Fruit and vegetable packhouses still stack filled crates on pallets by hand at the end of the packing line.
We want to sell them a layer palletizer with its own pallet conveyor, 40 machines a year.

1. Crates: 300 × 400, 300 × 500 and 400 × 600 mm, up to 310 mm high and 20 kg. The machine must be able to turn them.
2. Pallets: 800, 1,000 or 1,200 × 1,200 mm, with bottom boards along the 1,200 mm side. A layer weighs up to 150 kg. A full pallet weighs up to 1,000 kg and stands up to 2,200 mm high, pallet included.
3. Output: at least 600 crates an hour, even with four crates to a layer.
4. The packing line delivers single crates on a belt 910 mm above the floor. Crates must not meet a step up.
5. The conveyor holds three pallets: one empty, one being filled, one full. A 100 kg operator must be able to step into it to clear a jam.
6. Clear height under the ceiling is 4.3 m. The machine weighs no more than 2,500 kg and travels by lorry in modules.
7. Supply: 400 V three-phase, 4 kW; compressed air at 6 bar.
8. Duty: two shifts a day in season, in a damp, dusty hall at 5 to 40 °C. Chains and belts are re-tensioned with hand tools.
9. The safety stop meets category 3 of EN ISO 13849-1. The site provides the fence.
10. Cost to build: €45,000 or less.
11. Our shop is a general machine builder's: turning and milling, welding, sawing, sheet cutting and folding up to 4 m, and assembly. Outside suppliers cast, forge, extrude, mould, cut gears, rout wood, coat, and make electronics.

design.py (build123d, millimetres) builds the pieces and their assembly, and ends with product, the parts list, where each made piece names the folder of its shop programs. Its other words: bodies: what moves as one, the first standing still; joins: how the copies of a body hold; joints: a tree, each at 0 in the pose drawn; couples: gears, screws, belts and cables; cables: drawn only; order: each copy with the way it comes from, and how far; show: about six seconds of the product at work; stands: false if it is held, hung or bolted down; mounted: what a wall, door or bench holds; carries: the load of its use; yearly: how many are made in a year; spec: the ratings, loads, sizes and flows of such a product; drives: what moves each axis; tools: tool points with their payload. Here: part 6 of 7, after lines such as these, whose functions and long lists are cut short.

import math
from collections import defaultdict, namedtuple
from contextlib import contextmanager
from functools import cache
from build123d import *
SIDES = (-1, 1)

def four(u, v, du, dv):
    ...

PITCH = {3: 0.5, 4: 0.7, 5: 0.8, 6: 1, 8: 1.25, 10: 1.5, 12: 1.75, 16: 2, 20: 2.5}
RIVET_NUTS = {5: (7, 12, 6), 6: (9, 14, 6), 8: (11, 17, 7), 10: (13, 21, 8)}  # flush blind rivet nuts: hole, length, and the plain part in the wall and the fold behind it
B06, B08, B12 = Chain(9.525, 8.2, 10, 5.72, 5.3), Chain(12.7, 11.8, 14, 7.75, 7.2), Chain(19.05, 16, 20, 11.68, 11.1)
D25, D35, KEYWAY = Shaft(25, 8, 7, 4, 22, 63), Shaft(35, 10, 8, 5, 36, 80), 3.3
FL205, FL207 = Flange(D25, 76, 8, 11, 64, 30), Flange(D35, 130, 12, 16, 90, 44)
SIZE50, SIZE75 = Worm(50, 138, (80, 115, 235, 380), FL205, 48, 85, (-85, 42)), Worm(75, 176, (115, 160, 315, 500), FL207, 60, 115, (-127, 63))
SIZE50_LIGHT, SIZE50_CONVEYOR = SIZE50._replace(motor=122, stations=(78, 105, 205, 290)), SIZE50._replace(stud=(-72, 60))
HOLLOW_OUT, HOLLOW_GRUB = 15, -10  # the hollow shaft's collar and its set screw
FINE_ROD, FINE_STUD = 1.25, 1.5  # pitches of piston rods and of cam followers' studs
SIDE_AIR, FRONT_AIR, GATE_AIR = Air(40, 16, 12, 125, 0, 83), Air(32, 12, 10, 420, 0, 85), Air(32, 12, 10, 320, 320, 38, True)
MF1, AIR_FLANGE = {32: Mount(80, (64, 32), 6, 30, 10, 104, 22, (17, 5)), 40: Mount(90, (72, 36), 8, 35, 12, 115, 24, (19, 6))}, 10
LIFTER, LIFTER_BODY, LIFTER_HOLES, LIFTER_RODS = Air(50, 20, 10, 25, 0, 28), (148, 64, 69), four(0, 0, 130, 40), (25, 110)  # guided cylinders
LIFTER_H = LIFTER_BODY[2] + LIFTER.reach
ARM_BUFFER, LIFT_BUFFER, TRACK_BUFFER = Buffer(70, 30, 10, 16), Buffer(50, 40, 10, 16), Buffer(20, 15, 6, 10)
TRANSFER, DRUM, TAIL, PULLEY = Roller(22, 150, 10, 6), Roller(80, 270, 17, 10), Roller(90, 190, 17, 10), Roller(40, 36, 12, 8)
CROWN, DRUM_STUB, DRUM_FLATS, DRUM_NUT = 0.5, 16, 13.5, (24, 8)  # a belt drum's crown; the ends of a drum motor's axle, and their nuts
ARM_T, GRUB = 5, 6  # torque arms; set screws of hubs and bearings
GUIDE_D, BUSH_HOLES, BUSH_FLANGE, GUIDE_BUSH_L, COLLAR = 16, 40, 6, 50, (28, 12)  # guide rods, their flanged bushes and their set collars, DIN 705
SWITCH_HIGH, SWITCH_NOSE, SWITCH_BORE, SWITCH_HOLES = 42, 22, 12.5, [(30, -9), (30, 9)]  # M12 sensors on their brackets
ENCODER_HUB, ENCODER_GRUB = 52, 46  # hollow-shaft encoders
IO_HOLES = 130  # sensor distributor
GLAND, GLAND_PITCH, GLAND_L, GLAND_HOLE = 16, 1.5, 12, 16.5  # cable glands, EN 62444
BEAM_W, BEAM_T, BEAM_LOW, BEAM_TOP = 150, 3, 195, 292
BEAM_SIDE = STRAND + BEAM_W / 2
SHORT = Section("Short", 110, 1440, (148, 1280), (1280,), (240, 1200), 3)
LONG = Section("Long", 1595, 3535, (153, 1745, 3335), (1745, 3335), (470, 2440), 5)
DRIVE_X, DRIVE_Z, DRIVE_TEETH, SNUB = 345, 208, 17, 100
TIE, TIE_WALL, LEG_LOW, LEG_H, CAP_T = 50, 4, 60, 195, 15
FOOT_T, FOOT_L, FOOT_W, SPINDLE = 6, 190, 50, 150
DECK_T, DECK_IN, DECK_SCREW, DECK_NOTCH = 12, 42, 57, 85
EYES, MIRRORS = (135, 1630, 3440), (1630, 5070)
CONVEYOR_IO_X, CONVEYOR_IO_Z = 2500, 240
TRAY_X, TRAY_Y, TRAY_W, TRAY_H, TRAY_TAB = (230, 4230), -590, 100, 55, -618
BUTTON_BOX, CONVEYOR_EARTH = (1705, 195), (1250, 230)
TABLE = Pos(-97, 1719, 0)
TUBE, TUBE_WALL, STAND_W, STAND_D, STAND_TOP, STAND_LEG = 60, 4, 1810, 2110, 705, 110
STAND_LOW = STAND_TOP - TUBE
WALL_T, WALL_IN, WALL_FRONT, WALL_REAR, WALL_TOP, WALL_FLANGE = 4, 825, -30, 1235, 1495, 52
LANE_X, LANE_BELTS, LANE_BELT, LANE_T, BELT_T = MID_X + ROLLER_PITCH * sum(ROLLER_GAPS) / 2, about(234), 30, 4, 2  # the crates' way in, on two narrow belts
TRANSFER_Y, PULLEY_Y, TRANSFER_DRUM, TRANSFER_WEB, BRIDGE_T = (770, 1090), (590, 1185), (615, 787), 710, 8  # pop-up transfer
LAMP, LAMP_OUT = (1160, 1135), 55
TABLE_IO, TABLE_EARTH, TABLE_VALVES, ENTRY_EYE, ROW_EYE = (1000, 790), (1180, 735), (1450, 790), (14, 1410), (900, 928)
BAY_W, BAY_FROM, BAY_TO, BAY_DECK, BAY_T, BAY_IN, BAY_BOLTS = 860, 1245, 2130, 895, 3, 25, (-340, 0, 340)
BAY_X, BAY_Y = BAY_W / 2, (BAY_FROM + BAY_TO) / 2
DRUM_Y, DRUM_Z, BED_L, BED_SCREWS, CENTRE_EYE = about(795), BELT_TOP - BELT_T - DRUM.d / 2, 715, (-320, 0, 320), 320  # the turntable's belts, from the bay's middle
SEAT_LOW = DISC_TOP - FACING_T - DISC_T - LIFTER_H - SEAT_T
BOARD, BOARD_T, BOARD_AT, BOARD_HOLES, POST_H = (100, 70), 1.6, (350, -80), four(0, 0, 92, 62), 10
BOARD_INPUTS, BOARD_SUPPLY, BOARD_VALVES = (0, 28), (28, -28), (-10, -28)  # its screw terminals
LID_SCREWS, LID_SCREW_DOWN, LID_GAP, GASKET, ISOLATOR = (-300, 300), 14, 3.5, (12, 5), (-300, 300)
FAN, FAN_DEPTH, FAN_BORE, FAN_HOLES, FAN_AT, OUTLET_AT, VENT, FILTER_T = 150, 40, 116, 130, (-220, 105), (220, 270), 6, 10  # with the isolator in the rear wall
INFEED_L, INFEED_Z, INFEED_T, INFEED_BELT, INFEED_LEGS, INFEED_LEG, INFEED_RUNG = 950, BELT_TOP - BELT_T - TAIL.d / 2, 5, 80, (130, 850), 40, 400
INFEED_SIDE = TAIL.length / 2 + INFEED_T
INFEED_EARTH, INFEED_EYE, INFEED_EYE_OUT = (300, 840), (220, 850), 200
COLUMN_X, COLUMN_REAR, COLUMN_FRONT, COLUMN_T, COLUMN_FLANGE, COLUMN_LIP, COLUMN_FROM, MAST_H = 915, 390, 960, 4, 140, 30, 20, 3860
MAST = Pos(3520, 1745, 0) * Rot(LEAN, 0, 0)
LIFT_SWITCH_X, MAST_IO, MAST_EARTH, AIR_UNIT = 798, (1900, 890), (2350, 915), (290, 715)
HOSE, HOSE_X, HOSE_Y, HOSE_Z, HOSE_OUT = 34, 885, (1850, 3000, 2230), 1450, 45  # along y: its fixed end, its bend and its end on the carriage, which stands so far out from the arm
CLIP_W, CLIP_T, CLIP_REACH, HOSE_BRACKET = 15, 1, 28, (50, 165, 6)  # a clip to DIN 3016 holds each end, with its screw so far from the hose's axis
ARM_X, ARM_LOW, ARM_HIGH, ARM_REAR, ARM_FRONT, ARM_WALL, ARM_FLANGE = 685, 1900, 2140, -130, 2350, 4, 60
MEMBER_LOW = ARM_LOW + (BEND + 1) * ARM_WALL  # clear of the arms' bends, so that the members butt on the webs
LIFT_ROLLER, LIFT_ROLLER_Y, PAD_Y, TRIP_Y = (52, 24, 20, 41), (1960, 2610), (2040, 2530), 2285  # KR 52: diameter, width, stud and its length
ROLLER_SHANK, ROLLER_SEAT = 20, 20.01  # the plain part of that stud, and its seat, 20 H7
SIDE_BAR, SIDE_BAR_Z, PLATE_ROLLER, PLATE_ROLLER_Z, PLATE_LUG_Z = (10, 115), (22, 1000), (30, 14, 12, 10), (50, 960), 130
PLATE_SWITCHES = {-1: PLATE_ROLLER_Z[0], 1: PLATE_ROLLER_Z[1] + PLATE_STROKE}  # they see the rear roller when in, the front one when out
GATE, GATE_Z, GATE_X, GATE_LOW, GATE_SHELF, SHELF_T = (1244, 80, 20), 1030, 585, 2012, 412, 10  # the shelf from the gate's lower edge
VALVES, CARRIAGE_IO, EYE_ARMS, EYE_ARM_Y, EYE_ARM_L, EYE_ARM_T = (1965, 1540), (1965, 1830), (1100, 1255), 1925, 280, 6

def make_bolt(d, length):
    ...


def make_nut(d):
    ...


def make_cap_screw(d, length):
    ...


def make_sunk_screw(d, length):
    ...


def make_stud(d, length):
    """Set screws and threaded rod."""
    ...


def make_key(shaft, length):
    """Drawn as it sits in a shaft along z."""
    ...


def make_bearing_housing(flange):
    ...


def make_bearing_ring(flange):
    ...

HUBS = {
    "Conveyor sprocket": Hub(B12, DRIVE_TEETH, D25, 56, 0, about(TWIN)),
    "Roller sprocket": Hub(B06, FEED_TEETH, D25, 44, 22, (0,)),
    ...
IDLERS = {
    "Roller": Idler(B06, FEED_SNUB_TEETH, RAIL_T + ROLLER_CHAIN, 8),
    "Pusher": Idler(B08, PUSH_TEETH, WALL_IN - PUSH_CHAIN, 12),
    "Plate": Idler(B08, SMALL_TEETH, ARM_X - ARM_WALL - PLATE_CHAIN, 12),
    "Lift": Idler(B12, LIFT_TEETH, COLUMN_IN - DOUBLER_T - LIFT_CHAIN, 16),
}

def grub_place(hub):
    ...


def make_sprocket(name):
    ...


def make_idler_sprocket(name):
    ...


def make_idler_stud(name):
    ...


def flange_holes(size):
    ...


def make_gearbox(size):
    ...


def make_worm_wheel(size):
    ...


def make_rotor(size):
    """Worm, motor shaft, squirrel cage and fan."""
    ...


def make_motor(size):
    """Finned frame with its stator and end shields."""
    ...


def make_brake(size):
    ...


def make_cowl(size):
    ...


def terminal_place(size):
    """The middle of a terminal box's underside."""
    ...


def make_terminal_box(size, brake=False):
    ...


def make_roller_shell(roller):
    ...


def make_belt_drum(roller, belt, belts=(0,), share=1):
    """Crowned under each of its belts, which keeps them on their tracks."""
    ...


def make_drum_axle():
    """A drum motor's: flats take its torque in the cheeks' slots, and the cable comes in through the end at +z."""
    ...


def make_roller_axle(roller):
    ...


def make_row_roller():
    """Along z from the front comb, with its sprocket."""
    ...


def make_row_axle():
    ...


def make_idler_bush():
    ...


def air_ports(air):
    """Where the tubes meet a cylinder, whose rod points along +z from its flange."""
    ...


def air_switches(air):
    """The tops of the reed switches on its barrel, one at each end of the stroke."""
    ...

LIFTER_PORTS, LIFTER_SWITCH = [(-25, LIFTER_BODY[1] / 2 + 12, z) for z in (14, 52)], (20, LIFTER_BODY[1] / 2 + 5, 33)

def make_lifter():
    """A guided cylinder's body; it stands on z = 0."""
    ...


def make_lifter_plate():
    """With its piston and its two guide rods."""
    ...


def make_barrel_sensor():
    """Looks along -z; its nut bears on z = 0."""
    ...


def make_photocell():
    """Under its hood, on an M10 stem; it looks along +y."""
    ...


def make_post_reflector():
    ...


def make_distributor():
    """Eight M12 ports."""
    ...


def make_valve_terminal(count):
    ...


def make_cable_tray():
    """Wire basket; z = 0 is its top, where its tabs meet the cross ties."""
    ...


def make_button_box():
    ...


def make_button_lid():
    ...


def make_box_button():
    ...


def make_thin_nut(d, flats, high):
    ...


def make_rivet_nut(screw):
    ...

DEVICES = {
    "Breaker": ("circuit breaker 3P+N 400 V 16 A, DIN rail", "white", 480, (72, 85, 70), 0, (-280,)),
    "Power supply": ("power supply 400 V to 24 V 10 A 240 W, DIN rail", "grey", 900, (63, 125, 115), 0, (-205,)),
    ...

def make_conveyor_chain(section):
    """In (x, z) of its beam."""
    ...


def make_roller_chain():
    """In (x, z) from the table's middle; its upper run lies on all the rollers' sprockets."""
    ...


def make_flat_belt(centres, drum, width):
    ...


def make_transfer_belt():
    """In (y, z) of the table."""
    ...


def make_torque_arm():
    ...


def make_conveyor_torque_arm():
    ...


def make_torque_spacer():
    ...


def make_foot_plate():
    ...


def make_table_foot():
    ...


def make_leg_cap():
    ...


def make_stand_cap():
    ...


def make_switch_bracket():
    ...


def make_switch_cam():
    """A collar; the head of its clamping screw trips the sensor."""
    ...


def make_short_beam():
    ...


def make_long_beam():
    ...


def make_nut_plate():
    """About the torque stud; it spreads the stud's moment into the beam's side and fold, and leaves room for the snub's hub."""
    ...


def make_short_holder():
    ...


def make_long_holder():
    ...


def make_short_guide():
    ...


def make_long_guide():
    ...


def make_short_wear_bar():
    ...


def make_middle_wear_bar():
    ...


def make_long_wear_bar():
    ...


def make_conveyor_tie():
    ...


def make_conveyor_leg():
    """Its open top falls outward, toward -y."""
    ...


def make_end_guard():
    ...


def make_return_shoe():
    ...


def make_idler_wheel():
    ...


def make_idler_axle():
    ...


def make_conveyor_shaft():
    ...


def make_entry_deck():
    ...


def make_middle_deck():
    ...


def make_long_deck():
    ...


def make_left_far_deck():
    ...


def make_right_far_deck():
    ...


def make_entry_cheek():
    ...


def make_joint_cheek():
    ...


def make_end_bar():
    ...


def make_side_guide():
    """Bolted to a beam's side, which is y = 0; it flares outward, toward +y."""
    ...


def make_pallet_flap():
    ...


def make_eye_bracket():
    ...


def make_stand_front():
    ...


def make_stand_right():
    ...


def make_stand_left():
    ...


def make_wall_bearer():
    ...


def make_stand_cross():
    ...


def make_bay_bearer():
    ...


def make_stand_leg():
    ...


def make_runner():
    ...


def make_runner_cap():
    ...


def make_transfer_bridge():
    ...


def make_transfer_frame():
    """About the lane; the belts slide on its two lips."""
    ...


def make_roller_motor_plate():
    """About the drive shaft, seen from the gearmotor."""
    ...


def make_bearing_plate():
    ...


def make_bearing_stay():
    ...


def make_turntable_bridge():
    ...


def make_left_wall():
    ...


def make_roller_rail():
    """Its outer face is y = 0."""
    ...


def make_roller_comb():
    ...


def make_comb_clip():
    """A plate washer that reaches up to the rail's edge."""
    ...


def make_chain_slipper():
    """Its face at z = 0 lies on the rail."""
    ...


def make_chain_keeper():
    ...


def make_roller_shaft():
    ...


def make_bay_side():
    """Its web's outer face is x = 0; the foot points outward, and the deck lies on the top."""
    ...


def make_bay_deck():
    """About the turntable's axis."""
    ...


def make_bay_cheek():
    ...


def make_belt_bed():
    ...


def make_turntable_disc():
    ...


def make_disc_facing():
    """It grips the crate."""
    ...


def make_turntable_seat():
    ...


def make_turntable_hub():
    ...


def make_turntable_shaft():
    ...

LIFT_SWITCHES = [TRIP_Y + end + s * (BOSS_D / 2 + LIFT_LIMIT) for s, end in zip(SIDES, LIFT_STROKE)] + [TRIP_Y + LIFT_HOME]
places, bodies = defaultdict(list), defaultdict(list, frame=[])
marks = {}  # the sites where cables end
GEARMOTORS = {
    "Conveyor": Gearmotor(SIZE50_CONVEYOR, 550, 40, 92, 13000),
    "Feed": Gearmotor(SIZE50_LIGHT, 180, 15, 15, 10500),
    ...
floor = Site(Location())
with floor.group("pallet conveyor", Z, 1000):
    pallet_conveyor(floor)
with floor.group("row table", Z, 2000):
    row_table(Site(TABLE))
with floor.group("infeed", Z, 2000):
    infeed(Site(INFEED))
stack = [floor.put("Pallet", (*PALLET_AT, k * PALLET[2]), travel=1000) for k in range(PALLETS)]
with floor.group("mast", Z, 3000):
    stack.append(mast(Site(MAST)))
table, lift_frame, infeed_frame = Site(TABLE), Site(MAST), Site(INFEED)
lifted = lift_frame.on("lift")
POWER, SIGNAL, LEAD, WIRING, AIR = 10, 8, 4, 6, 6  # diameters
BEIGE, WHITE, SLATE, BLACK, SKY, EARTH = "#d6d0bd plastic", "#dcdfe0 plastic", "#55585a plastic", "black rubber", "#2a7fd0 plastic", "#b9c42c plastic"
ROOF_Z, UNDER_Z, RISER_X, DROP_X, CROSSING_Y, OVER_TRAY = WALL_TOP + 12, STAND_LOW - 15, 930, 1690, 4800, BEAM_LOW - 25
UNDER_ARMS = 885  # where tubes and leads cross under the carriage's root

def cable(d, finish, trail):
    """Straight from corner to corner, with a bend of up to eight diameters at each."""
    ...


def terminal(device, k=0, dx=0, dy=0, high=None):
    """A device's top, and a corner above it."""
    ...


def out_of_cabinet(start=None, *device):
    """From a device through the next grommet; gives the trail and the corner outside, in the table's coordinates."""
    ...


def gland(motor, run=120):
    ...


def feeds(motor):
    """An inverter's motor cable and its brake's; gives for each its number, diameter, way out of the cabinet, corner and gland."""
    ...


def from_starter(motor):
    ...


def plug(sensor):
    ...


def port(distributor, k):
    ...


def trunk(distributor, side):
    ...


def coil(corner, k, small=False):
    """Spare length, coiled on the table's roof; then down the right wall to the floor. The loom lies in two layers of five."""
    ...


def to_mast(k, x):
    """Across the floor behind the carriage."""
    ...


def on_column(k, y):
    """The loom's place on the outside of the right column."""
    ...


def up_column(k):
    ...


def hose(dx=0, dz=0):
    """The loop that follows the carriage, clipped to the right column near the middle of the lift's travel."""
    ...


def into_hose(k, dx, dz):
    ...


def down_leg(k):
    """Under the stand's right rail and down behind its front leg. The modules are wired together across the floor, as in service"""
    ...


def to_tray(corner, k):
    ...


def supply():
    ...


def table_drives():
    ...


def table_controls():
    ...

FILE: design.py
def table_sensors():
    trail, corner = out_of_cabinet("PLC", 0, -30)
    cable(SIGNAL, WHITE, trail + table.trail((corner.X, corner.Y, 807), (1640, 1400, 807)) + trunk("table sensors", 1))
    for k, (name, z) in enumerate((("entry eye", 1000), ("lamp", LAMP[1] + 60))):
        x, high = -66 + 6 * k, WALL_TOP - 27 - 5 * k
        cable(LEAD, SLATE, plug(name) + table.trail((x, WALL_REAR + 12, z), (x, WALL_REAR + 12, high), (1684 + 4 * k, WALL_REAR + 12, high), (1684 + 4 * k, 1150, 860)) + port("table sensors", k))

    def under(y, z, k):
        """From between the runners, under the stand, to a port."""
        x = 1684 + 4 * k
        return table.trail((690, y, z), (690, y, UNDER_Z - 12), (x, y, UNDER_Z - 12), (x, TABLE_IO[0] + math.copysign(120, y - TABLE_IO[0]), 760)) + port("table sensors", k)

    for k in range(2):
        cable(LEAD, SLATE, plug(f"turntable switch {k}") + under(BAY_Y + 130 * SIDES[k], 695, 2 + k))
    cable(LEAD, SLATE, plug("centre eye")[:1] + table.trail((LANE_X, BAY_Y + CENTRE_EYE, 780)) + under(BAY_Y + CENTRE_EYE, 780, 4))
    cable(LEAD, SLATE, plug("row eye") + port("table sensors", 5))
    trail, corner = out_of_cabinet("PLC", 0, 30, -20)
    cable(SIGNAL, WHITE, trail + table.trail((corner.X, corner.Y, 850)) + trunk("table valves", -1))
    for n, site in enumerate(marks["Lifter"]):  # the transfer's two share a valve and a port; the last turns with the disc
        turns, y = n == 2, (*TRANSFER_Y, BAY_Y + 90)[n] + 66

        def way(point, k):
            x, _, z = point
            return site.trail(point, (x, 66 + 10 * turns, z), *[(x, 76, -35 - 7 * k)] * turns), SEAT_LOW - 40 - 7 * k if turns else STAND_LOW + BRIDGE_T + z

        trail, z = way(LIFTER_SWITCH, 2)
        cable(LEAD, SLATE, trail + under(y, z, 6 + turns))
        for k, point in enumerate(LIFTER_PORTS):
            (trail, z), x, valve = way(point, k), 705 + 8 * k, (13 * SIDES[turns], 70 + 20 * k)
            to_valve = marks["table valves"].trail((valve[0], TABLE_VALVES[1] - UNDER_Z + 24, valve[1]), (valve[0], 45, valve[1]))
            cable(AIR, SKY, trail + table.trail((x, y, z), (x, y, UNDER_Z - 24)) + to_valve)


def conveyor_cables():
    floor_of_tray = BEAM_LOW - TIE - TRAY_H + 12
    for k, (name, section) in enumerate((("short conveyor", SHORT), ("long conveyor", LONG))):
        trail, corner = from_starter(name)
        way, x, y = SIDES[k], section.start + DRIVE_X + terminal_place(SIZE50)[0] + 120, TRAY_Y + 15 * k
        start = TABLE.position.X + DROP_X
        along_tray = floor.trail((start + way * 110, y, floor_of_tray), (x - way * 130, y, floor_of_tray), (x, y, OVER_TRAY), (x, -BEAM_SIDE - 9, OVER_TRAY))
        cable(POWER, SLATE, trail + to_tray(corner, k) + along_tray + gland(name))
    trail, corner = out_of_cabinet("PLC", 0, 0)
    y = TRAY_Y + 30
    cable(SIGNAL, SLATE, trail + to_tray(corner, 2) + floor.trail((start + 110, y, floor_of_tray), (2150, y, floor_of_tray), (2230, y, OVER_TRAY), (2280, -479, OVER_TRAY)) + trunk("conveyor sensors", -1))
    for k, x in enumerate(EYES):
        y, way = TRAY_Y - 15 - 8 * k, math.copysign(1, CONVEYOR_IO_X - x)
        down = floor.trail((x + 50 * way, -BEAM_SIDE - 130, 260), (x + 60 * way, -BEAM_SIDE - 30, OVER_TRAY - 3), (x + 60 * way, y, OVER_TRAY - 3), (x + 75 * way + 25 * (k == 0), y, floor_of_tray))
        up = floor.trail((CONVEYOR_IO_X - 100 * way, y, floor_of_tray), (CONVEYOR_IO_X - 60 * way, y, OVER_TRAY), (CONVEYOR_IO_X - 40 * way, -435 + 4 * k, OVER_TRAY))
        cable(LEAD + 1, (SLATE, SKY, WHITE)[k], plug(f"Photocell {x}") + down + up + port("conveyor sensors", k))
    deck = BEAM_TOP + DECK_T + SIGNAL / 2
    box = marks["button box"].trail((-80, -40, 35), (-125, -40, 35))
    loop = floor.trail((1600, 270, deck), (1720, 390, deck), (2000, 400, deck), (2150, 280, deck), (2090, 120, deck), (1850, 70, deck + 12), (1800, 330, deck + 10), (1640, 330, deck + 10))
    down = floor.trail((1580, 200, deck + 10), (1600, 110, deck + 25), (1660, 80, deck + 25), (1660, 80, 125), (1800, 80, 125), (2300, -420, 125), (CONVEYOR_IO_X - 13, -420, OVER_TRAY))
    cable(SIGNAL, WHITE, box + loop + down + port("conveyor sensors", 3))


def mast_cables():
    for k, d, trail, corner, name in feeds("head shaft"):
        cable(d, BEIGE, trail + coil(corner, 5 * k) + up_column(5 * k) + gland(name))
    for k, d, trail, corner, name in feeds("plate shaft"):
        on_arm = lifted.trail((ARM_X + 40, 2180 + 10 * k, HOSE_Z + 5), (ARM_X + 20, 2180 + 10 * k, 420 + 20 * k), (ARM_X + 9, 1970 + 10 * k, 350 + 20 * k))
        cable(d, BEIGE, trail + coil(corner, 1 + 5 * k) + up_column(1 + 5 * k) + into_hose(1 + 5 * k, *((-6, -6), (-10, 4))[k]) + on_arm + gland(name, 0))
    trail, corner = out_of_cabinet(marks["board"].trail((*BOARD_VALVES, POST_H + BOARD_T), (*BOARD_VALVES, 70)) + marks["panel"].trail((250, -60, 170), (250, 45, 200)))
    on_arm = lifted.trail((ARM_X + 50, 2060, HOSE_Z + 4), (ARM_X + 30, 2060, 1400), (ARM_X + 16, VALVES[0] - 17, 1380))
    cable(SIGNAL, WHITE, trail + coil(corner, 2) + up_column(2) + into_hose(2, 6, -7) + on_arm + trunk("valves", -1)[1:])
    trail, corner = out_of_cabinet("PLC", 0, 15)
    on_arm = lifted.trail((ARM_X + 55, 2045, HOSE_Z - 3), (ARM_X + 30, 2045, 1640))
    cable(SIGNAL, WHITE, trail + coil(corner, 7) + up_column(7) + into_hose(7, 9, 3) + on_arm + trunk("carriage sensors", -1))
    trail, corner = out_of_cabinet("PLC", 0, 60, -20)
    x, under = ARM_X + 25, ARM_LOW - 26
    on_arm = lifted.trail((ARM_X + 45, 2030, HOSE_Z), (x, 2030, 1330), (x, under, 1330), (x, under, UNDER_ARMS - 12), (-x, under, UNDER_ARMS - 12), (-x, under, 160))
    cable(WIRING, SLATE, trail + coil(corner, 8, True) + up_column(8) + into_hose(8, 0, 0) + on_arm + marks["Plate encoder"].trail((110, 0, 20), (45, 0, 20)))
    trail, corner = out_of_cabinet("PLC", 0, 30)
    cable(SIGNAL, WHITE, trail + coil(corner, 3, True) + up_column(3) + on_column(3, 2200) + lift_frame.trail((COLUMN_X + 16, 2150, MAST_IO[1] + 17)) + trunk("mast sensors", 1)[1:])
    trail, corner = out_of_cabinet("PLC", 0, 45)
    cable(SIGNAL, WHITE, trail + coil(corner, 4, True) + to_mast(4, -COLUMN_X - 80) + marks["Lift encoder"].trail((-150, 500, 20), (0, 150, 20), (0, 45, 20)))
    for k, y in enumerate(LIFT_SWITCHES):
        x, z, top = COLUMN_X + 8, COLUMN_FRONT - 20 - 5 * k, COLUMN_FRONT + 4
        spare = [(850 + 55 * math.cos(step * math.pi / 3), y - 220 - 90 * math.sin(step * math.pi / 3), top + step) for step in range(13)] * (k == 0)
        inner, over = (x - 70, y + 130) if k == 1 else (x - 30, y)  # the upper switch's lead crosses the column beyond the hose's loop
        cable(LEAD, SLATE, plug(f"lift switch {k}")[:1] + lift_frame.trail((inner, y, COLUMN_FRONT + SWITCH_HIGH), *spare, *[(inner, over, top)] * (k == 1), (x, over, top + 10), (x, over, z), (x, MAST_IO[0] + math.copysign(90, y - MAST_IO[0]), z)) + port("mast sensors", 2 * k))
    cable(LEAD, SLATE, marks["air"].trail((-28, 13, 76), (-28, 150, 76)) + lift_frame.trail((COLUMN_X + 8, 600, 850), (COLUMN_X + 8, MAST_IO[0] - 120, 850)) + port("mast sensors", 1))  # pressure switch
    trail, corner = out_of_cabinet("Safety relay", 0, 24, 10)
    over_foot = lift_frame.trail((COLUMN_X + 26, 650, COLUMN_FRONT + 8), (COLUMN_X - 70, 520, COLUMN_FRONT + 8), (COLUMN_X - 30, 220, COLUMN_FRONT + 50), (COLUMN_X + 70, 150, COLUMN_FRONT - 20))
    cable(SIGNAL, WHITE, trail + coil(corner, 9, True) + up_column(9) + on_column(9, 650) + over_foot + marks["air"].trail((-70, 130, 45), (-28, 130, 35), (-28, 75, 35)))  # both dump valves, by their common plug
    outlet = lambda dy: marks["air"].trail((IO_HOLES / 2 - 10, dy, 35), (150, dy, 35), (250, 120 + dy, 14))
    on_arm = lifted.trail((ARM_X + 45, 2110, HOSE_Z - 9)) + marks["valves"].trail((-39, -80, 25), (-39, -35, 25))
    cable(SIGNAL, SKY, outlet(10) + into_hose(0, 0, 9) + on_arm)
    inlet = table.trail((DROP_X + 12, 1330, POWER / 2), (DROP_X + 12, 1330, UNDER_Z - 36), (RISER_X, 1330, UNDER_Z - 36)) + marks["table valves"].trail((120, 0, RISER_X - BAY_W + BAY_IN), (90, 0, 25), (IO_HOLES / 2 - 10, 0, 25))
    cable(SIGNAL, SKY, outlet(-10) + on_column(10, 600) + up_column(10)[::-1] + inlet)
    cable(HOSE, BLACK, hose())


def carriage_cables():
    under, x = ARM_LOW - 10, ARM_X + 50

    def along_arms(k, side, z):
        """Under the arms, to a height z on one of them; gives the lane too."""
        lane = x + 7 * (k % 4)
        across = [(lane, under, UNDER_ARMS + k), (-lane, under, UNDER_ARMS + k)] * (side < 0)
        return lifted.trail(*across, (side * lane, under, z)), side * lane

    def from_box(k, n):
        """From port n of the distributor to the underside of the right arm."""
        u, v = -39 + 26 * (n // 2), 12 * SIDES[n % 2]
        return marks["carriage sensors"].trail((u, v, 32), (u, v, 50 + 7 * (k % 4)), (u, CARRIAGE_IO[0] - under, 50 + 7 * (k % 4)))

    k, axes = 0, ["left clamp", "right clamp", "front clamp", "gate"]
    for piece, air in (("Side", SIDE_AIR), ("Front", FRONT_AIR), ("Gate", GATE_AIR)):
        for site, axis in marks[piece]:
            (sx, sy, front), (_, _, rear) = air_switches(air)
            reeds = site.trail((sx, sy + 30, front + 16), (sx, sy + 2, front + 16), (sx, sy + 2, rear))  # the switches of an axis are wired in series
            for end in [site.trail((px, py + 32, pz), (px, py, pz)) for px, py, pz in air_ports(air)] + [reeds]:
                u, v, w = (MAST.inverse() * Pos(end[0][1])).position
                z = {"Side": w + 40, "Front": w + 25, "Gate": GATE_Z + 32}[piece]
                way, lane = along_arms(k, math.copysign(1, u), z)
                corners = {"Side": [(u, v, z)], "Front": [(lane, v + 10, z)], "Gate": [(lane, 2380, z), (u, v, z)]}[piece]
                valve = marks["valves"].trail(*[(-50 + 26 * axes.index(axis) + 4 + 7 * (k % 3), y, 60 + 7 * (k % 4)) for y in (45, VALVES[0] - under)])
                cable(*(LEAD, SLATE) if end is reeds else (AIR, SKY), (from_box(k, axes.index(axis)) if end is reeds else valve) + way + lifted.trail(*corners) + end)
                k += 1
    for n, z in enumerate(EYE_ARMS):  # both on one port
        cable(LEAD, SLATE, from_box(n, 4) + lifted.trail((x, under, z + 45), (x, 2000, z + 45)) + plug(f"lane eye {z}")[::-1])
    for n, s in enumerate(SIDES):
        across = [(x - 15, under - 8, UNDER_ARMS - 6), (15 - x, under - 8, UNDER_ARMS - 6)] * (s < 0)
        cable(LEAD, SLATE, from_box(0, 5 + n) + lifted.trail(*across, (s * (x - 15), under - 8, PLATE_SWITCHES[s])) + plug(f"plate switch {s}")[::-1])
    cable(LEAD, SLATE, from_box(1, 7) + lifted.trail((x, under - 8, UNDER_ARMS + 22), (0, MEMBER_LOW - SWITCH_HIGH, UNDER_ARMS + 22)) + plug("stack eye")[:1])


def earthing():
    """From the mains' earth, on the isolator's through terminal, to the terminal strip, and from there to a stud on the cabinet, its lid and each module."""
    head = lambda name: marks[f"{name} earth"].trail((0, 0, 40), (0, 0, 4))
    tip = lambda name: marks[f"{name} earth"].trail((0, 0, -45), (0, 0, -16))
    mains = marks["cabinet"].trail(*[(ISOLATOR[0] + 7, ISOLATOR[1] - 5, z) for z in (45, 90)], (ISOLATOR[0] + 40, ISOLATOR[1] - 45, 120))
    cable(LEAD, EARTH, mains + terminal("Terminal strip", 0, 25, 12, high=240)[::-1])
    cable(LEAD, EARTH, terminal("Terminal strip", 0, 40, 12, high=106) + tip("cabinet"))
    cable(LEAD, EARTH, tip("cabinet")[::-1] + marks["panel"].trail((280, -170, 220)) + tip("lid"))
    cable(LEAD + 1, EARTH, head("cabinet")[::-1] + table.trail((980, 1500, 900), (980, 1480, 760), (1665, 1380, 760)) + head("table"))
    down = lambda k, low: head("table")[::-1] + table.trail((DROP_X + 12 * k, TABLE_EARTH[0], 700), (DROP_X + 12 * k, TABLE_EARTH[0], low))
    cable(LEAD + 1, EARTH, down(-1, UNDER_Z) + down_leg(3) + floor.trail((TABLE.position.X + DROP_X - 12, -440, POWER / 2), (CONVEYOR_EARTH[0] + 60, -440, 130)) + head("conveyor"))
    cable(LEAD + 1, EARTH, down(2, POWER / 2) + up_column(11) + lift_frame.trail((COLUMN_X + 38, MAST_EARTH[0] + 150, MAST_EARTH[1] - 60)) + head("mast"))
    r, z = TUBE / 2 + 12, STAND_LOW + 8  # the infeed's lead has its spare length wound round the front left leg
    turns = [(r * u, r * v, 300 - 8 * step) for step, (u, v) in enumerate([(1, 1), (1, -1), (-1, -1), (-1, 1)] * 2)]
    round_leg = table.trail((DROP_X + 36, 48, UNDER_Z), (680, 48, UNDER_Z), (660, 48, z), (r, 48, z), *turns, (r + 6, r + 6, 240), (r + 6, r + 6, UNDER_Z), (r, STAND_D - r, UNDER_Z), (r, STAND_D - r, 60), (90, STAND_D, POWER / 2))
    cable(LEAD + 1, EARTH, down(3, UNDER_Z) + round_leg + infeed_frame.trail((INFEED_SIDE + 70, -100, POWER / 2), (INFEED_SIDE + 70, INFEED_EARTH[0], POWER / 2), (INFEED_SIDE + 70, *INFEED_EARTH)) + head("infeed")[1:])


for wiring in (supply, table_drives, table_controls, table_sensors, conveyor_cables, mast_cables, carriage_cables, earthing):
    wiring()


# ================================================================ the pieces
GREY, DARK, BLUE, ZINC = "#c2c6c1 paint", "#3d4347 paint", "#1240b8 paint", "zinc steel"
S235, C45, SS304, AL6061 = "mild steel S235", "steel C45", "stainless steel 304", "aluminium 6061-T6"
MADE = {  # (material, finish): pieces
    (S235, GREY): [
        "Short beam", "Long beam", "Short holder", "Long holder", "Conveyor tie", "Conveyor leg", "Leg cap", "End guard", "Nut plate",
        "Stand front", "Stand left", "Stand right", "Wall bearer", "Stand cross", "Bay bearer", "Stand leg", "Stand cap", "Runner", "Runner cap", "Transfer bridge",
        "Roller motor plate", "Turntable bridge", "Left wall", "Right wall", "Roller rail", "Cross tie", "Tie cap", "Bay side", "Bay deck", "Bay cheek",
        "Infeed drive side", "Infeed side", "Infeed bed", "Infeed leg", "Infeed rung", "Infeed tie", "Small cap", "Infeed guard",
        "Base plate", "Left gusset", "Right gusset", "Left column", "Right column", "Mast head", "Idler doubler",
        "Left arm", "Right arm", "Root member", "Cross member", "Carriage yoke", "Cylinder pad", "Front tie", "Root rib", "Root stub", "Slider plate",
        "Roller boss", "Pad boss", "Chain anchor", "Gate shelf", "Gate guide", "Entry wedge", "Clamp post", "Hose bracket",
    ],
    ("steel DC01", "#d5d8d6 paint"): ["Console", "Console back", "Cabinet body", "Cabinet entry end", "Cabinet end", "Cabinet lid"],
    (S235, "#d5d8d6 paint"): ["Console rail", "Cabinet rail"],
    (S235, DARK): ["Column plate", "Encoder cover", "Roof front", "Roof side", "Roof hatch"],
    (S235, "#1c1f22 paint"): ["Counterweight"],
    ("structural steel S355", "blackened steel"): ["Guide rail"],
    (S235, ZINC): [
        "Torque arm", "Conveyor torque arm", "Lift torque arm", "Lift nut plate", "Torque spacer", "Lift spacer", "Guard spacer", "Foot plate", "Table foot", "Switch bracket", "Switch cam",
        "Entry cheek", "Joint cheek", "End bar", "Side guide", "Pallet flap", "Eye bracket", "Roller comb", "Chain keeper", "Take-up plate",
        "Chain ledge", "Wall liner", "Pusher tube", "Pusher rod", "Pusher link", "Pusher cheek", "Pusher blade",
        "Row stop", "Stop link", "Stop block", "Lamp bracket", "Turntable disc", "Turntable seat", "Turntable hub",
        "Comb clip", "Bearing plate", "Transfer frame", "Bearing hanger", "Infeed eye bracket", "Track stop",
        "Weight guide", "Lift stop", "Plate track", "Front clamp", "Front clamp tube", "Front clamp ear", "Eye arm", "Top rail",
    ],
    ("galvanised steel DX51D", ZINC): ["Mounting panel"],
    ("free-cutting steel 11SMnPb30", ZINC): ["Idler wheel", "Bearing stay"],
    (C45, ZINC): ["Idler axle", "Infeed drum"],
    ("HDPE", "black plastic"): ["Short wear bar", "Middle wear bar", "Long wear bar"],
    (C45, "steel"): ["Conveyor shaft", "Roller shaft", "Pusher shaft", "Turntable shaft", "Infeed shaft", "Head shaft", "Plate shaft"],
    (SS304, "stainless steel"): ["Layer plate", "Plate rib", "Plate side", "Stop rod", "Clamp rod", "Front guide"],
    (AL6061, "aluminium"): ["Left clamp", "Right clamp", "Gate bar"],
    ("HDPE", "#2fb380 plastic"): ["Short guide", "Long guide", "Return shoe", "Weight shoe", "Belt bed"],
    ("rubber NBR", "black rubber"): ["Disc facing"],
    ("acetal (POM)", "white plastic"): ["Side pad", "Chain slipper"],
    ("plywood", "#4b4749 paint"): ["Entry deck", "Middle deck", "Long deck", "Left far deck", "Right far deck"],
    ("FR4", "green plastic"): ["Interface board"],
}
pieces = {name: {"folder": name.lower().replace(" ", "_").replace("-", "_"), "material": material, "finish": finish} for (material, finish), names in MADE.items() for name in names}


def buy(piece, name, finish=ZINC, material=C45, grams=None, threads=(), **more):
    pieces[piece] = {"bought": name, "finish": finish, "material": material, **more}
    if grams:
        pieces[piece]["grams"] = grams
    if threads:
        pieces[piece]["threads"] = list(threads)


def thread(male, d, start, end, pitch=None):
    """start, end: points, or heights on the z axis."""
    start, end = [p if isinstance(p, tuple) else (0, 0, p) for p in (start, end)]
    return {"male": male, "d": d, "pitch": pitch or PITCH[d], "from": list(start), "to": list(end)}


def grub_thread(z, shaft, d):
    return thread(False, GRUB, (0, d / 2, z), (0, shaft.d / 2, z))


STANDARDS = {"Bolt": "ISO4017", "Nut": "ISO4032", "Cap screw": "ISO4762", "Sunk screw": "ISO10642", "Set screw": "ISO4026"}
for piece in places:
    kind, _, size = piece.rpartition(" ")
    if kind in STANDARDS and size.startswith("M"):
        pieces[piece] = {"bought": f"{STANDARDS[kind]} {size}", "finish": ZINC}
pieces["Foot spindle"] = {"bought": f"ROD M16x{SPINDLE}", "finish": ZINC}
for kind, motor in GEARMOTORS.items():
    name = f"gear motor 400 V {motor.watts} W with brake and worm gearbox, size {motor.size.centres}, {motor.ratio} to 1"
    parts = {
        "gearbox": (BLUE, "aluminium A380", 0.17), "worm wheel": ("steel", "phosphor bronze", 0.1), "rotor": ("steel", C45, 0.18), "motor": ("aluminium", "aluminium A380", 0.39),
        "brake": ("blackened steel", C45, 0.12), "cowl": ("#1458dc paint", "steel DC01", 0.03), "terminal box": ("black plastic", "PA6-GF30 V0", 0.01),
    }
    seats = {"gearbox": [thread(False, 8, (x, y, 0), (x, y, 14)) for x, y in flange_holes(motor.size)], "worm wheel": [grub_thread(HOLLOW_GRUB, motor.size.bearing.shaft, 0.8 * motor.size.centres)]}
    for part, (finish, material, share) in parts.items():
        buy(f"{kind} {part}", name, finish, material, round(motor.grams * share), seats.get(part, ()))
for flange, name, grams in ((FL205, "flange ball bearing SBLF205", 330), (FL207, "flange ball bearing UCFL207", 1200)):
    shaft = flange.shaft
    buy(f"Bearing housing {shaft.d}", name, "#4a5a70 paint", "cast iron", 0.7 * grams)
    buy(f"Bearing ring {shaft.d}", name, "steel", "bearing steel 100Cr6", 0.3 * grams, [grub_thread(flange.high - 5, shaft, shaft.d + 14)])
    for key_size in (f"{shaft.key_w}x{shaft.key_h}x{length}" for length in (shaft.key_l, shaft.drive_l)):
        buy(f"Key {key_size}", f"parallel key DIN 6885 A {key_size}", "steel")
for d, (_, length, plain) in RIVET_NUTS.items():
    buy(f"Rivet nut M{d}", f"blind rivet nut M{d}, knurled, flush head", material=S235, threads=[thread(False, d, -plain, -length)])
buy("Shim pack", "pack of shim rings 9 x 44, in leaves of 0.1 to 1", "steel", "steel DC01")
buy("Wide washer M8", "wide washer ISO 7093, 8.4 x 24 x 2", material=S235)
CHAIN_NAMES = {B06: "06B", B08: "08B", B12: "12B"}
for piece, hub in HUBS.items():
    buy(piece, f"sprocket {CHAIN_NAMES[hub.chain]}, {len(hub.rows)} x {hub.teeth} teeth, keyed bore {hub.shaft.d}", "blackened steel", threads=[grub_thread(grub_place(hub), hub.shaft, hub.d)])
for kind, wheel in IDLERS.items():
    name = f"idler sprocket {CHAIN_NAMES[wheel.chain]}, {wheel.teeth} teeth, on ball bearing and M{wheel.screw} stud"
    buy(f"{kind} idler", name, "blackened steel")
    buy(f"{kind} idler stud", name, threads=[thread(False, wheel.screw, 0, wheel.stand + wheel.chain.tooth / 2)])
for piece, chain, grams in (("Short", B12, 3800), ("Long", B12, 8600), ("Roller", B06, 1300), ("Pusher", B08, 2100), ("Infeed", B08, 320), ("Lift", B12, 8700), ("Plate", B08, 3200)):
    buy(f"{piece} chain", f"roller chain ISO 606 {CHAIN_NAMES[chain]}, closed, for the {piece.lower()} drive", "#55534f paint", grams=grams)
for chain in ("08B", "12B"):
    buy(f"Attachment link {chain}", f"pair of one-hole attachment links ISO 606 M1 for {chain} roller chain, with spacer sleeves", "blackened steel")
buy("Two-hole link 08B", "two-hole attachment link ISO 606 M2 for 08B roller chain, with spacer sleeves", "blackened steel")
for piece, size, name, grams in (
    ("Transfer roller", TRANSFER, "conveyor roller 22 x 150 with ball bearings", 210),
    ("Return drum", DRUM, "twin crowned belt drum 80 x 270 with ball bearings", 900),
    ("Tail roller", TAIL, "twin crowned belt drum 90 x 190 with ball bearings", 700),
):
    buy(piece, name, grams=grams)
    buy(f"{piece} axle", name, threads=[thread(False, size.screw, s * size.length / 2, s * (size.length / 2 - 25)) for s in SIDES])
buy("Transfer pulley", "crowned belt pulley 40 x 36 with ball bearings", grams=150)
buy("Transfer pulley axle", "crowned belt pulley 40 x 36 with ball bearings", threads=[thread(False, PULLEY.screw, PULLEY.length / 2, -PULLEY.length / 2)])
buy("Drum motor", "drum motor 400 V 90 W, 80 x 270, 0.5 m/s, crowned for two belts", grams=4200)
buy("Drum motor axle", "drum motor 400 V 90 W, 80 x 270, 0.5 m/s, crowned for two belts", grams=500, threads=[thread(True, DRUM_STUB, s * (DRUM.length / 2 + LANE_T), s * (DRUM.length / 2 + LANE_T + DRUM_NUT[1] + 4), FINE_STUD) for s in SIDES])
buy("Drum nut", "thin nut ISO 8675 M16x1.5", threads=[thread(False, DRUM_STUB, 0, DRUM_NUT[1], FINE_STUD)])
buy("Row roller", "conveyor roller 40 x 1240 with ball bearings, spring-loaded axle and 06B sprocket", grams=1900)
buy("Row roller axle", "conveyor roller 40 x 1240 with ball bearings, spring-loaded axle and 06B sprocket", grams=1100)
buy("Idler bush", "flanged plain bearing 16 x 20 x 22", "bronze", "sintered bronze")
for piece, size, name, shank in (("Lift roller", LIFT_ROLLER, "KR 52", ROLLER_SHANK), ("Plate roller", PLATE_ROLLER, "30 x 14 with short stud", 0)):
    buy(piece, f"cam follower {name}, sealed needle bearing", "steel", "bearing steel 100Cr6", threads=[thread(True, size[2], -shank, -size[3], FINE_STUD)])
for piece, finish, material, grams, face, depth in (("Lifter", "aluminium", AL6061, 2000, 0, 20), ("Lifter plate", "steel", C45, 1500, LIFTER_H, -16)):
    buy(piece, "guided pneumatic cylinder 50 x 25 with reed switches 24 V", finish, material, grams, [thread(False, LIFTER.thread, (x, y, face), (x, y, face + depth)) for x, y in LIFTER_HOLES])
for kind, air, grams in (("Side", SIDE_AIR, 1300), ("Front", FRONT_AIR, 1700), ("Gate", GATE_AIR, 1500)):
    name, tip = f"pneumatic cylinder ISO 15552, {air.bore} x {air.stroke}, cushioned, with flange MF1, rod {air.reach} long and two reed switches 24 V", air.reach + air.out
    buy(f"{kind} cylinder", name, "aluminium", AL6061, 0.7 * grams)
    buy(f"{kind} piston", name, "chrome", SS304, 0.3 * grams, [thread(True, air.thread, tip - MF1[air.bore].threaded, tip, FINE_ROD)])
    buy(f"Rod nut M{air.thread}", f"thin nut DIN 439 M{air.thread}x{FINE_ROD}", threads=[thread(False, air.thread, 0, MF1[air.bore].nut[1], FINE_ROD)])
buy("Set collar", "set collar DIN 705 A 16", threads=[thread(False, GRUB, (0, COLLAR[0] / 2, COLLAR[1] / 2), (0, GUIDE_D / 2, COLLAR[1] / 2))])
buy("Hose clip", f"fastening clip DIN 3016, {HOSE} x {CLIP_W}, for an M6 screw", material="steel DC01")
buy("Locking pin", "locking pin 20 x 210 with knob, quenched and tempered", material="alloy steel 42CrMo4")
buy("Guide bush", "flanged linear plain bearing 16 with polymer liner", "aluminium", AL6061, 70)
buy("Inductive switch", "inductive sensor M12, 24 V PNP, range 6 mm", "chrome", "brass C360", 30, [thread(True, 12, 0, -SWITCH_NOSE - 4, 1)])
buy("Barrel photocell", "diffuse photoelectric sensor M12, 24 V PNP", "black plastic", "brass C360", 30, [thread(True, 12, 0, -SWITCH_NOSE - 4, 1)])
buy("Photocell", "retro-reflective photoelectric sensor 24 V PNP, with hood and stem", grams=280, threads=[thread(True, 10, 0, -45)])
buy("Post reflector", "reflector 56 x 60 on an M10 stem", grams=150, threads=[thread(True, 10, 0, -45)])
buy("Round reflector", "reflector 76 in its holder, on an M10 stem", "black plastic", "PA6-GF30", 90, [thread(True, 10, 0, -20)])
buy("Sensor distributor", "sensor distribution box, 8 x M12 with two signals each, 24 V", "black plastic", "PA6-GF30", 220)
buy("Valve terminal", "valve terminal, four 5/2 solenoid valves 24 V 1.5 W, with a check valve for the gate alone and one pressure regulator", "grey plastic", "PA6-GF30", 1200)
buy("Table valve terminal", "valve terminal, two 5/2 solenoid valves 24 V 1.5 W", "grey plastic", "PA6-GF30", 700)

buy("Air unit", "air service unit G1/4: shut-off valve, double dump valve 24 V 4 W (two valves in series with position switches and a common plug), filter-regulator, pressure switch", "grey plastic", "PA6-GF30", 1200)
for kind, shaft, name in (("Lift", D35, "incremental encoder 24 V, 1024 lines"), ("Plate", D25, "incremental encoder 24 V, 1024 lines"), ("Pusher", D25, "absolute multiturn encoder 24 V, SSI")):
    name += f", hollow shaft {shaft.d}, with tether"
    buy(f"{kind} encoder", name, "black paint", AL6061, 550)
    buy(f"{kind} encoder hub", name, "steel", SS304, 250, [grub_thread(ENCODER_GRUB, shaft, shaft.d + 14)])
for piece, size, grams in (("Buffer", ARM_BUFFER, 170), ("Lift buffer", LIFT_BUFFER, 120), ("Track buffer", TRACK_BUFFER, 10)):
    buy(piece, f"rubber buffer {size.d} x {size.high} with M{size.screw} stud", "black rubber", "rubber NR", grams, [thread(True, size.screw, 0, -size.stud)])
buy("Cable tray", "wire cable tray 100 x 55 with hanger tabs", material=S235)
buy("Roof mesh", "welded wire mesh 50 x 50 x 3", DARK, S235)
for piece, finish, grams in (("Button box", "#d3d3c4 plastic", 420), ("Button box lid", "#f2d21c plastic", 90), ("Box button", "black plastic", 40)):
    buy(piece, "control station 24 V with two push buttons", finish, "PC", grams)
buy("Light curtain", "safety light curtain 24 V with muting arm", "#e8b40c paint", AL6061, 1500)
for piece, finish in (("Lamp base", "white plastic"), ("Green lens", "green plastic"), ("Clear lens", "clear")):
    buy(piece, "signal lamp 24 V 3 W, two stages", finish, "PC", 70, [thread(True, 12, 0, -14, 1)] * (piece == "Lamp base"))
for piece, name, colour in (
    ("Stop button", "emergency stop button 22 mm, 24 V, two break contacts", "#e0401c"), ("Isolator", "rotary isolator switch 22 mm, 400 V 20 A, four poles and an earth terminal", "#d02818"),
    *[(f"{colour} button", f"push button 22 mm, 24 V, {colour.lower()}", colour.lower()) for colour in ("Green", "Yellow", "Red", "Black")],
):
    buy(piece, name, f"{colour} plastic", "PA6", 45, [thread(True, 22, 0, -45, 1)])
buy("Ring nut", "ring nut M22x1 for panel buttons", "black plastic", "PA6", threads=[thread(False, 22, 0, 6, 1)])
buy("Sensor nut", "lock nut M12x1", "chrome", "brass C360", threads=[thread(False, 12, 0, 4, 1)])
buy("Cable gland", "cable gland M16x1.5 with sealing insert", "grey plastic", "PA6", threads=[thread(True, GLAND, 0, -GLAND_L, GLAND_PITCH)])
buy("Gland nut", "lock nut M16x1.5 for cable gland", "grey plastic", "PA6", threads=[thread(False, GLAND, 0, 5, GLAND_PITCH)])
buy("Mains plug", "plug IEC 60309, 400 V 16 A, five poles", "red plastic", "PA6", 160)
buy("Display", "operator panel 24 V 4 W with 4 inch display", "grey plastic", "PC", 300)
buy("Screen", "operator panel 24 V 4 W with 4 inch display", "#9fb6e0 plastic", "PC", 20)
buy("DIN rail", "DIN rail 35 x 7.5, EN 60715", material="steel DC01")
for piece, (name, colour, grams, *_) in DEVICES.items():
    buy(piece, name, f"{colour} plastic", "PA6 V0", grams)
buy("Fan frame", "cabinet fan 24 V 6 W, 150 m3/h", "black plastic", "PBT-GF30", 240, [thread(False, 5, (x, y, 0), (x, y, 12)) for x, y in four(0, 0, FAN_HOLES, FAN_HOLES)])
buy("Fan wheel", "cabinet fan 24 V 6 W, 150 m3/h", "black plastic", "PBT-GF30", 80)
buy("Filter", "louvred grille 150 x 150 with filter mat, IP54", "grey plastic", "ABS V0", 120)
buy("Lid gasket", "self-adhesive foam gasket 12 x 5", "black rubber", "foam")
buy("Cable entry", "cable entry plate with 32 grommets and strain relief", "grey plastic", "PA6", 260)
for d in (3, 5):
    buy(f"Pillar M{d}x{POST_H}", f"hexagon pillar M{d} x {POST_H}, male and female", threads=[thread(True, d, 0, -d - 3), thread(False, d, POST_H, POST_H - 8)])
for piece, width in (("Turntable belt", LANE_BELT), ("Transfer belt", LANE_BELT), ("Infeed belt", INFEED_BELT)):
    buy(piece, f"flat conveyor belt {width} x {BELT_T}, spliced", "#b9d6d2 rubber", "rubber NBR")
buy("Pallet", "pallet EPAL 2, 1200 x 1000", "#7a5c40 paint", "pine", 33000, prop=True)

if __name__ == "__main__":
    assembly = Compound(children=[
        *[at * make_conveyor_tie() for at in places["Conveyor tie"]],  # Conveyor tie
        *[at * make_short_beam() for at in places["Short beam"]],  # Short beam
        *[at * make_nut_plate() for at in places["Nut plate"]],  # Nut plate
        *[at * make_end_guard() for at in places["End guard"]],  # End guard
        *[at * make_conveyor_leg() for at in places["Conveyor leg"]],  # Conveyor leg
        *[at * make_leg_cap() for at in places["Leg cap"]],  # Leg cap
        *[at * make_foot_plate() for at in places["Foot plate"]],  # Foot plate
        *[at * make_stud(16, SPINDLE) for at in places["Foot spindle"]],  # Foot spindle
        *[at * make_nut(16) for at in places["Nut M16"]],  # Nut M16
        *[at * make_return_shoe() for at in places["Return shoe"]],  # Return shoe
        *[at * make_cap_screw(8, 25) for at in places["Cap screw M8x25"]],  # Cap screw M8x25
        *[at * make_rivet_nut(6) for at in places["Rivet nut M6"]],  # Rivet nut M6
        *[at * make_conveyor_shaft() for at in places["Conveyor shaft"]],  # Conveyor shaft
        *[at * make_key(D25, D25.key_l) for at in places["Key 8x7x22"]],  # Key 8x7x22
        *[at * make_sprocket("Conveyor sprocket") for at in places["Conveyor sprocket"]],  # Conveyor sprocket
        *[at * make_stud(6, 6) for at in places["Set screw M6x6"]],  # Set screw M6x6
        *[at * make_bearing_housing(FL205) for at in places["Bearing housing 25"]],  # Bearing housing 25
        *[at * make_bearing_ring(FL205) for at in places["Bearing ring 25"]],  # Bearing ring 25
        *[at * make_bolt(8, 25) for at in places["Bolt M8x25"]],  # Bolt M8x25
        *[at * make_nut(8) for at in places["Nut M8"]],  # Nut M8
        *[at * make_key(D25, D25.drive_l) for at in places["Key 8x7x63"]],  # Key 8x7x63
        *[at * make_torque_spacer() for at in places["Torque spacer"]],  # Torque spacer
        *[at * make_motor(SIZE50) for at in places["Conveyor motor"]],  # Conveyor motor
        *[at * make_gearbox(SIZE50) for at in places["Conveyor gearbox"]],  # Conveyor gearbox
        *[at * make_brake(SIZE50) for at in places["Conveyor brake"]],  # Conveyor brake
        *[at * make_cowl(SIZE50) for at in places["Conveyor cowl"]],  # Conveyor cowl
        *[at * make_terminal_box(SIZE50) for at in places["Conveyor terminal box"]],  # Conveyor terminal box
        *[at * make_worm_wheel(SIZE50) for at in places["Conveyor worm wheel"]],  # Conveyor worm wheel
        *[at * make_rotor(SIZE50) for at in places["Conveyor rotor"]],  # Conveyor rotor
        *[at * make_conveyor_torque_arm() for at in places["Conveyor torque arm"]],  # Conveyor torque arm
        *[at * make_bolt(8, 16) for at in places["Bolt M8x16"]],  # Bolt M8x16
        *[at * make_bolt(10, 60) for at in places["Bolt M10x60"]],  # Bolt M10x60
        *[at * make_idler_wheel() for at in places["Idler wheel"]],  # Idler wheel
        *[at * make_idler_bush() for at in places["Idler bush"]],  # Idler bush
        *[at * make_idler_axle() for at in places["Idler axle"]],  # Idler axle
        *[at * make_bolt(8, 20) for at in places["Bolt M8x20"]],  # Bolt M8x20
        *[at * make_rivet_nut(5) for at in places["Rivet nut M5"]],  # Rivet nut M5
        *[at * make_short_holder() for at in places["Short holder"]],  # Short holder
        *[at * make_short_wear_bar() for at in places["Short wear bar"]],  # Short wear bar
        *[at * make_sunk_screw(5, 25) for at in places["Sunk screw M5x25"]],  # Sunk screw M5x25
        *[at * make_short_guide() for at in places["Short guide"]],  # Short guide
        *[at * make_sunk_screw(5, 40) for at in places["Sunk screw M5x40"]],  # Sunk screw M5x40
        *[at * make_conveyor_chain(SHORT) for at in places["Short chain"]],  # Short chain
        *[at * make_long_beam() for at in places["Long beam"]],  # Long beam
        *[at * make_long_holder() for at in places["Long holder"]],  # Long holder
        *[at * make_middle_wear_bar() for at in places["Middle wear bar"]],  # Middle wear bar
        *[at * make_long_guide() for at in places["Long guide"]],  # Long guide
        *[at * make_long_wear_bar() for at in places["Long wear bar"]],  # Long wear bar
        *[at * make_conveyor_chain(LONG) for at in places["Long chain"]],  # Long chain
        *[at * make_end_bar() for at in places["End bar"]],  # End bar
        *[at * make_entry_cheek() for at in places["Entry cheek"]],  # Entry cheek
        *[at * make_joint_cheek() for at in places["Joint cheek"]],  # Joint cheek
        *[at * make_bolt(6, 16) for at in places["Bolt M6x16"]],  # Bolt M6x16
        *[at * make_roller_shell(TRANSFER) for at in places["Transfer roller"]],  # Transfer roller
        *[at * make_roller_axle(TRANSFER) for at in places["Transfer roller axle"]],  # Transfer roller axle
        *[at * make_side_guide() for at in places["Side guide"]],  # Side guide
        *[at * make_pallet_flap() for at in places["Pallet flap"]],  # Pallet flap
        *[at * make_eye_bracket() for at in places["Eye bracket"]],  # Eye bracket
        *[at * make_photocell() for at in places["Photocell"]],  # Photocell
        *[at * make_nut(10) for at in places["Nut M10"]],  # Nut M10
        *[at * make_post_reflector() for at in places["Post reflector"]],  # Post reflector
        *[at * make_distributor() for at in places["Sensor distributor"]],  # Sensor distributor
        *[at * make_cap_screw(5, 20) for at in places["Cap screw M5x20"]],  # Cap screw M5x20
        *[at * make_nut(6) for at in places["Nut M6"]],  # Nut M6
        *[at * make_cable_tray() for at in places["Cable tray"]],  # Cable tray
        *[at * make_entry_deck() for at in places["Entry deck"]],  # Entry deck
        *[at * make_middle_deck() for at in places["Middle deck"]],  # Middle deck
        *[at * make_long_deck() for at in places["Long deck"]],  # Long deck
        *[at * make_left_far_deck() for at in places["Left far deck"]],  # Left far deck
        *[at * make_right_far_deck() for at in places["Right far deck"]],  # Right far deck
        *[at * make_button_box() for at in places["Button box"]],  # Button box
        *[at * make_button_lid() for at in places["Button box lid"]],  # Button box lid
        *[at * make_box_button() for at in places["Box button"]],  # Box button
        *[at * make_stand_front() for at in places["Stand front"]],  # Stand front
        *[at * make_stand_left() for at in places["Stand left"]],  # Stand left
        *[at * make_stand_right() for at in places["Stand right"]],  # Stand right
        *[at * make_wall_bearer() for at in places["Wall bearer"]],  # Wall bearer
        *[at * make_stand_cross() for at in places["Stand cross"]],  # Stand cross
        *[at * make_bay_bearer() for at in places["Bay bearer"]],  # Bay bearer
        *[at * make_runner() for at in places["Runner"]],  # Runner
        *[at * make_runner_cap() for at in places["Runner cap"]],  # Runner cap
        *[at * make_turntable_bridge() for at in places["Turntable bridge"]],  # Turntable bridge
        *[at * make_transfer_bridge() for at in places["Transfer bridge"]],  # Transfer bridge
        *[at * make_roller_motor_plate() for at in places["Roller motor plate"]],  # Roller motor plate
        *[at * make_stand_leg() for at in places["Stand leg"]],  # Stand leg
        *[at * make_stand_cap() for at in places["Stand cap"]],  # Stand cap
        *[at * make_table_foot() for at in places["Table foot"]],  # Table foot
        *[at * make_rivet_nut(8) for at in places["Rivet nut M8"]],  # Rivet nut M8
        *[at * make_lifter() for at in places["Lifter"]],  # Lifter
        *[at * make_lifter_plate() for at in places["Lifter plate"]],  # Lifter plate
        *[at * make_bolt(10, 25) for at in places["Bolt M10x25"]],  # Bolt M10x25
        *[at * make_transfer_frame() for at in places["Transfer frame"]],  # Transfer frame
        *[at * make_drum_axle() for at in places["Drum motor axle"]],  # Drum motor axle
        *[at * make_belt_drum(DRUM, LANE_BELT, LANE_BELTS) for at in places["Drum motor"]],  # Drum motor
        *[at * make_thin_nut(DRUM_STUB, *DRUM_NUT) for at in places["Drum nut"]],  # Drum nut
        *[at * make_belt_drum(PULLEY, LANE_BELT) for at in places["Transfer pulley"]],  # Transfer pulley
        *[at * make_roller_axle(PULLEY) for at in places["Transfer pulley axle"]],  # Transfer pulley axle
        *[at * make_transfer_belt() for at in places["Transfer belt"]],  # Transfer belt
        *[at * make_bolt(10, 16) for at in places["Bolt M10x16"]],  # Bolt M10x16
        *[at * make_roller_shaft() for at in places["Roller shaft"]],  # Roller shaft
        *[at * make_sprocket("Roller sprocket") for at in places["Roller sprocket"]],  # Roller sprocket
        *[at * make_motor(SIZE50_LIGHT) for at in places["Feed motor"]],  # Feed motor
        *[at * make_gearbox(SIZE50_LIGHT) for at in places["Feed gearbox"]],  # Feed gearbox
        *[at * make_brake(SIZE50_LIGHT) for at in places["Feed brake"]],  # Feed brake
        *[at * make_cowl(SIZE50_LIGHT) for at in places["Feed cowl"]],  # Feed cowl
        *[at * make_terminal_box(SIZE50_LIGHT) for at in places["Feed terminal box"]],  # Feed terminal box
        *[at * make_worm_wheel(SIZE50_LIGHT) for at in places["Feed worm wheel"]],  # Feed worm wheel
        *[at * make_rotor(SIZE50_LIGHT) for at in places["Feed rotor"]],  # Feed rotor
        *[at * make_torque_arm() for at in places["Torque arm"]],  # Torque arm
        *[at * make_bolt(10, 65) for at in places["Bolt M10x65"]],  # Bolt M10x65
        *[at * make_bearing_stay() for at in places["Bearing stay"]],  # Bearing stay
        *[at * make_bearing_plate() for at in places["Bearing plate"]],  # Bearing plate
        *[at * make_roller_rail() for at in places["Roller rail"]],  # Roller rail
        *[at * make_roller_comb() for at in places["Roller comb"]],  # Roller comb
        *[at * make_comb_clip() for at in places["Comb clip"]],  # Comb clip
        *[at * make_bolt(10, 20) for at in places["Bolt M10x20"]],  # Bolt M10x20
        *[at * make_chain_slipper() for at in places["Chain slipper"]],  # Chain slipper
        *[at * make_chain_keeper() for at in places["Chain keeper"]],  # Chain keeper
        *[at * make_idler_stud("Roller") for at in places["Roller idler stud"]],  # Roller idler stud
        *[at * make_idler_sprocket("Roller") for at in places["Roller idler"]],  # Roller idler
        *[at * make_row_axle() for at in places["Row roller axle"]],  # Row roller axle
        *[at * make_row_roller() for at in places["Row roller"]],  # Row roller
        *[at * make_roller_chain() for at in places["Roller chain"]],  # Roller chain
        *[at * make_turntable_shaft() for at in places["Turntable shaft"]],  # Turntable shaft
        *[at * make_bolt(8, 40) for at in places["Bolt M8x40"]],  # Bolt M8x40
        *[at * make_motor(SIZE50_LIGHT) for at in places["Turner motor"]],  # Turner motor
        *[at * make_gearbox(SIZE50_LIGHT) for at in places["Turner gearbox"]],  # Turner gearbox
        *[at * make_brake(SIZE50_LIGHT) for at in places["Turner brake"]],  # Turner brake
        *[at * make_cowl(SIZE50_LIGHT) for at in places["Turner cowl"]],  # Turner cowl
        *[at * make_terminal_box(SIZE50_LIGHT, brake=True) for at in places["Turner terminal box"]],  # Turner terminal box
        *[at * make_worm_wheel(SIZE50_LIGHT) for at in places["Turner worm wheel"]],  # Turner worm wheel
        *[at * make_rotor(SIZE50_LIGHT) for at in places["Turner rotor"]],  # Turner rotor
        *[at * make_switch_cam() for at in places["Switch cam"]],  # Switch cam
        *[at * make_switch_bracket() for at in places["Switch bracket"]],  # Switch bracket
        *[at * make_barrel_sensor() for at in places["Inductive switch"]],  # Inductive switch
        *[at * make_thin_nut(12, 17, 4) for at in places["Sensor nut"]],  # Sensor nut
        *[at * make_cap_screw(5, 12) for at in places["Cap screw M5x12"]],  # Cap screw M5x12
        *[at * make_turntable_seat() for at in places["Turntable seat"]],  # Turntable seat
        *[at * make_turntable_hub() for at in places["Turntable hub"]],  # Turntable hub
        *[at * make_turntable_disc() for at in places["Turntable disc"]],  # Turntable disc
        *[at * make_disc_facing() for at in places["Disc facing"]],  # Disc facing
        *[at * make_sunk_screw(10, 20) for at in places["Sunk screw M10x20"]],  # Sunk screw M10x20
        *[at * make_bay_deck() for at in places["Bay deck"]],  # Bay deck
        *[at * make_bay_side() for at in places["Bay side"]],  # Bay side
        *[at * make_bay_cheek() for at in places["Bay cheek"]],  # Bay cheek
        *[at * make_belt_bed() for at in places["Belt bed"]],  # Belt bed
        *[at * make_sunk_screw(5, 20) for at in places["Sunk screw M5x20"]],  # Sunk screw M5x20
        *[at * make_nut(5) for at in places["Nut M5"]],  # Nut M5
        *[at * make_barrel_sensor() for at in places["Barrel photocell"]],  # Barrel photocell
        *[at * make_roller_axle(DRUM) for at in places["Return drum axle"]],  # Return drum axle
        *[at * make_belt_drum(DRUM, LANE_BELT, (LANE_BELTS[1] - DRUM.length / 4,), 2) for at in places["Return drum"]],  # Return drum
        *[at * make_flat_belt(DRUM_Y[1] - DRUM_Y[0], DRUM.d, LANE_BELT) for at in places["Turntable belt"]],  # Turntable belt
        *[at * make_valve_terminal(2) for at in places["Table valve terminal"]],  # Table valve terminal
        *[at * make_left_wall() for at in places["Left wall"]],  # Left wall
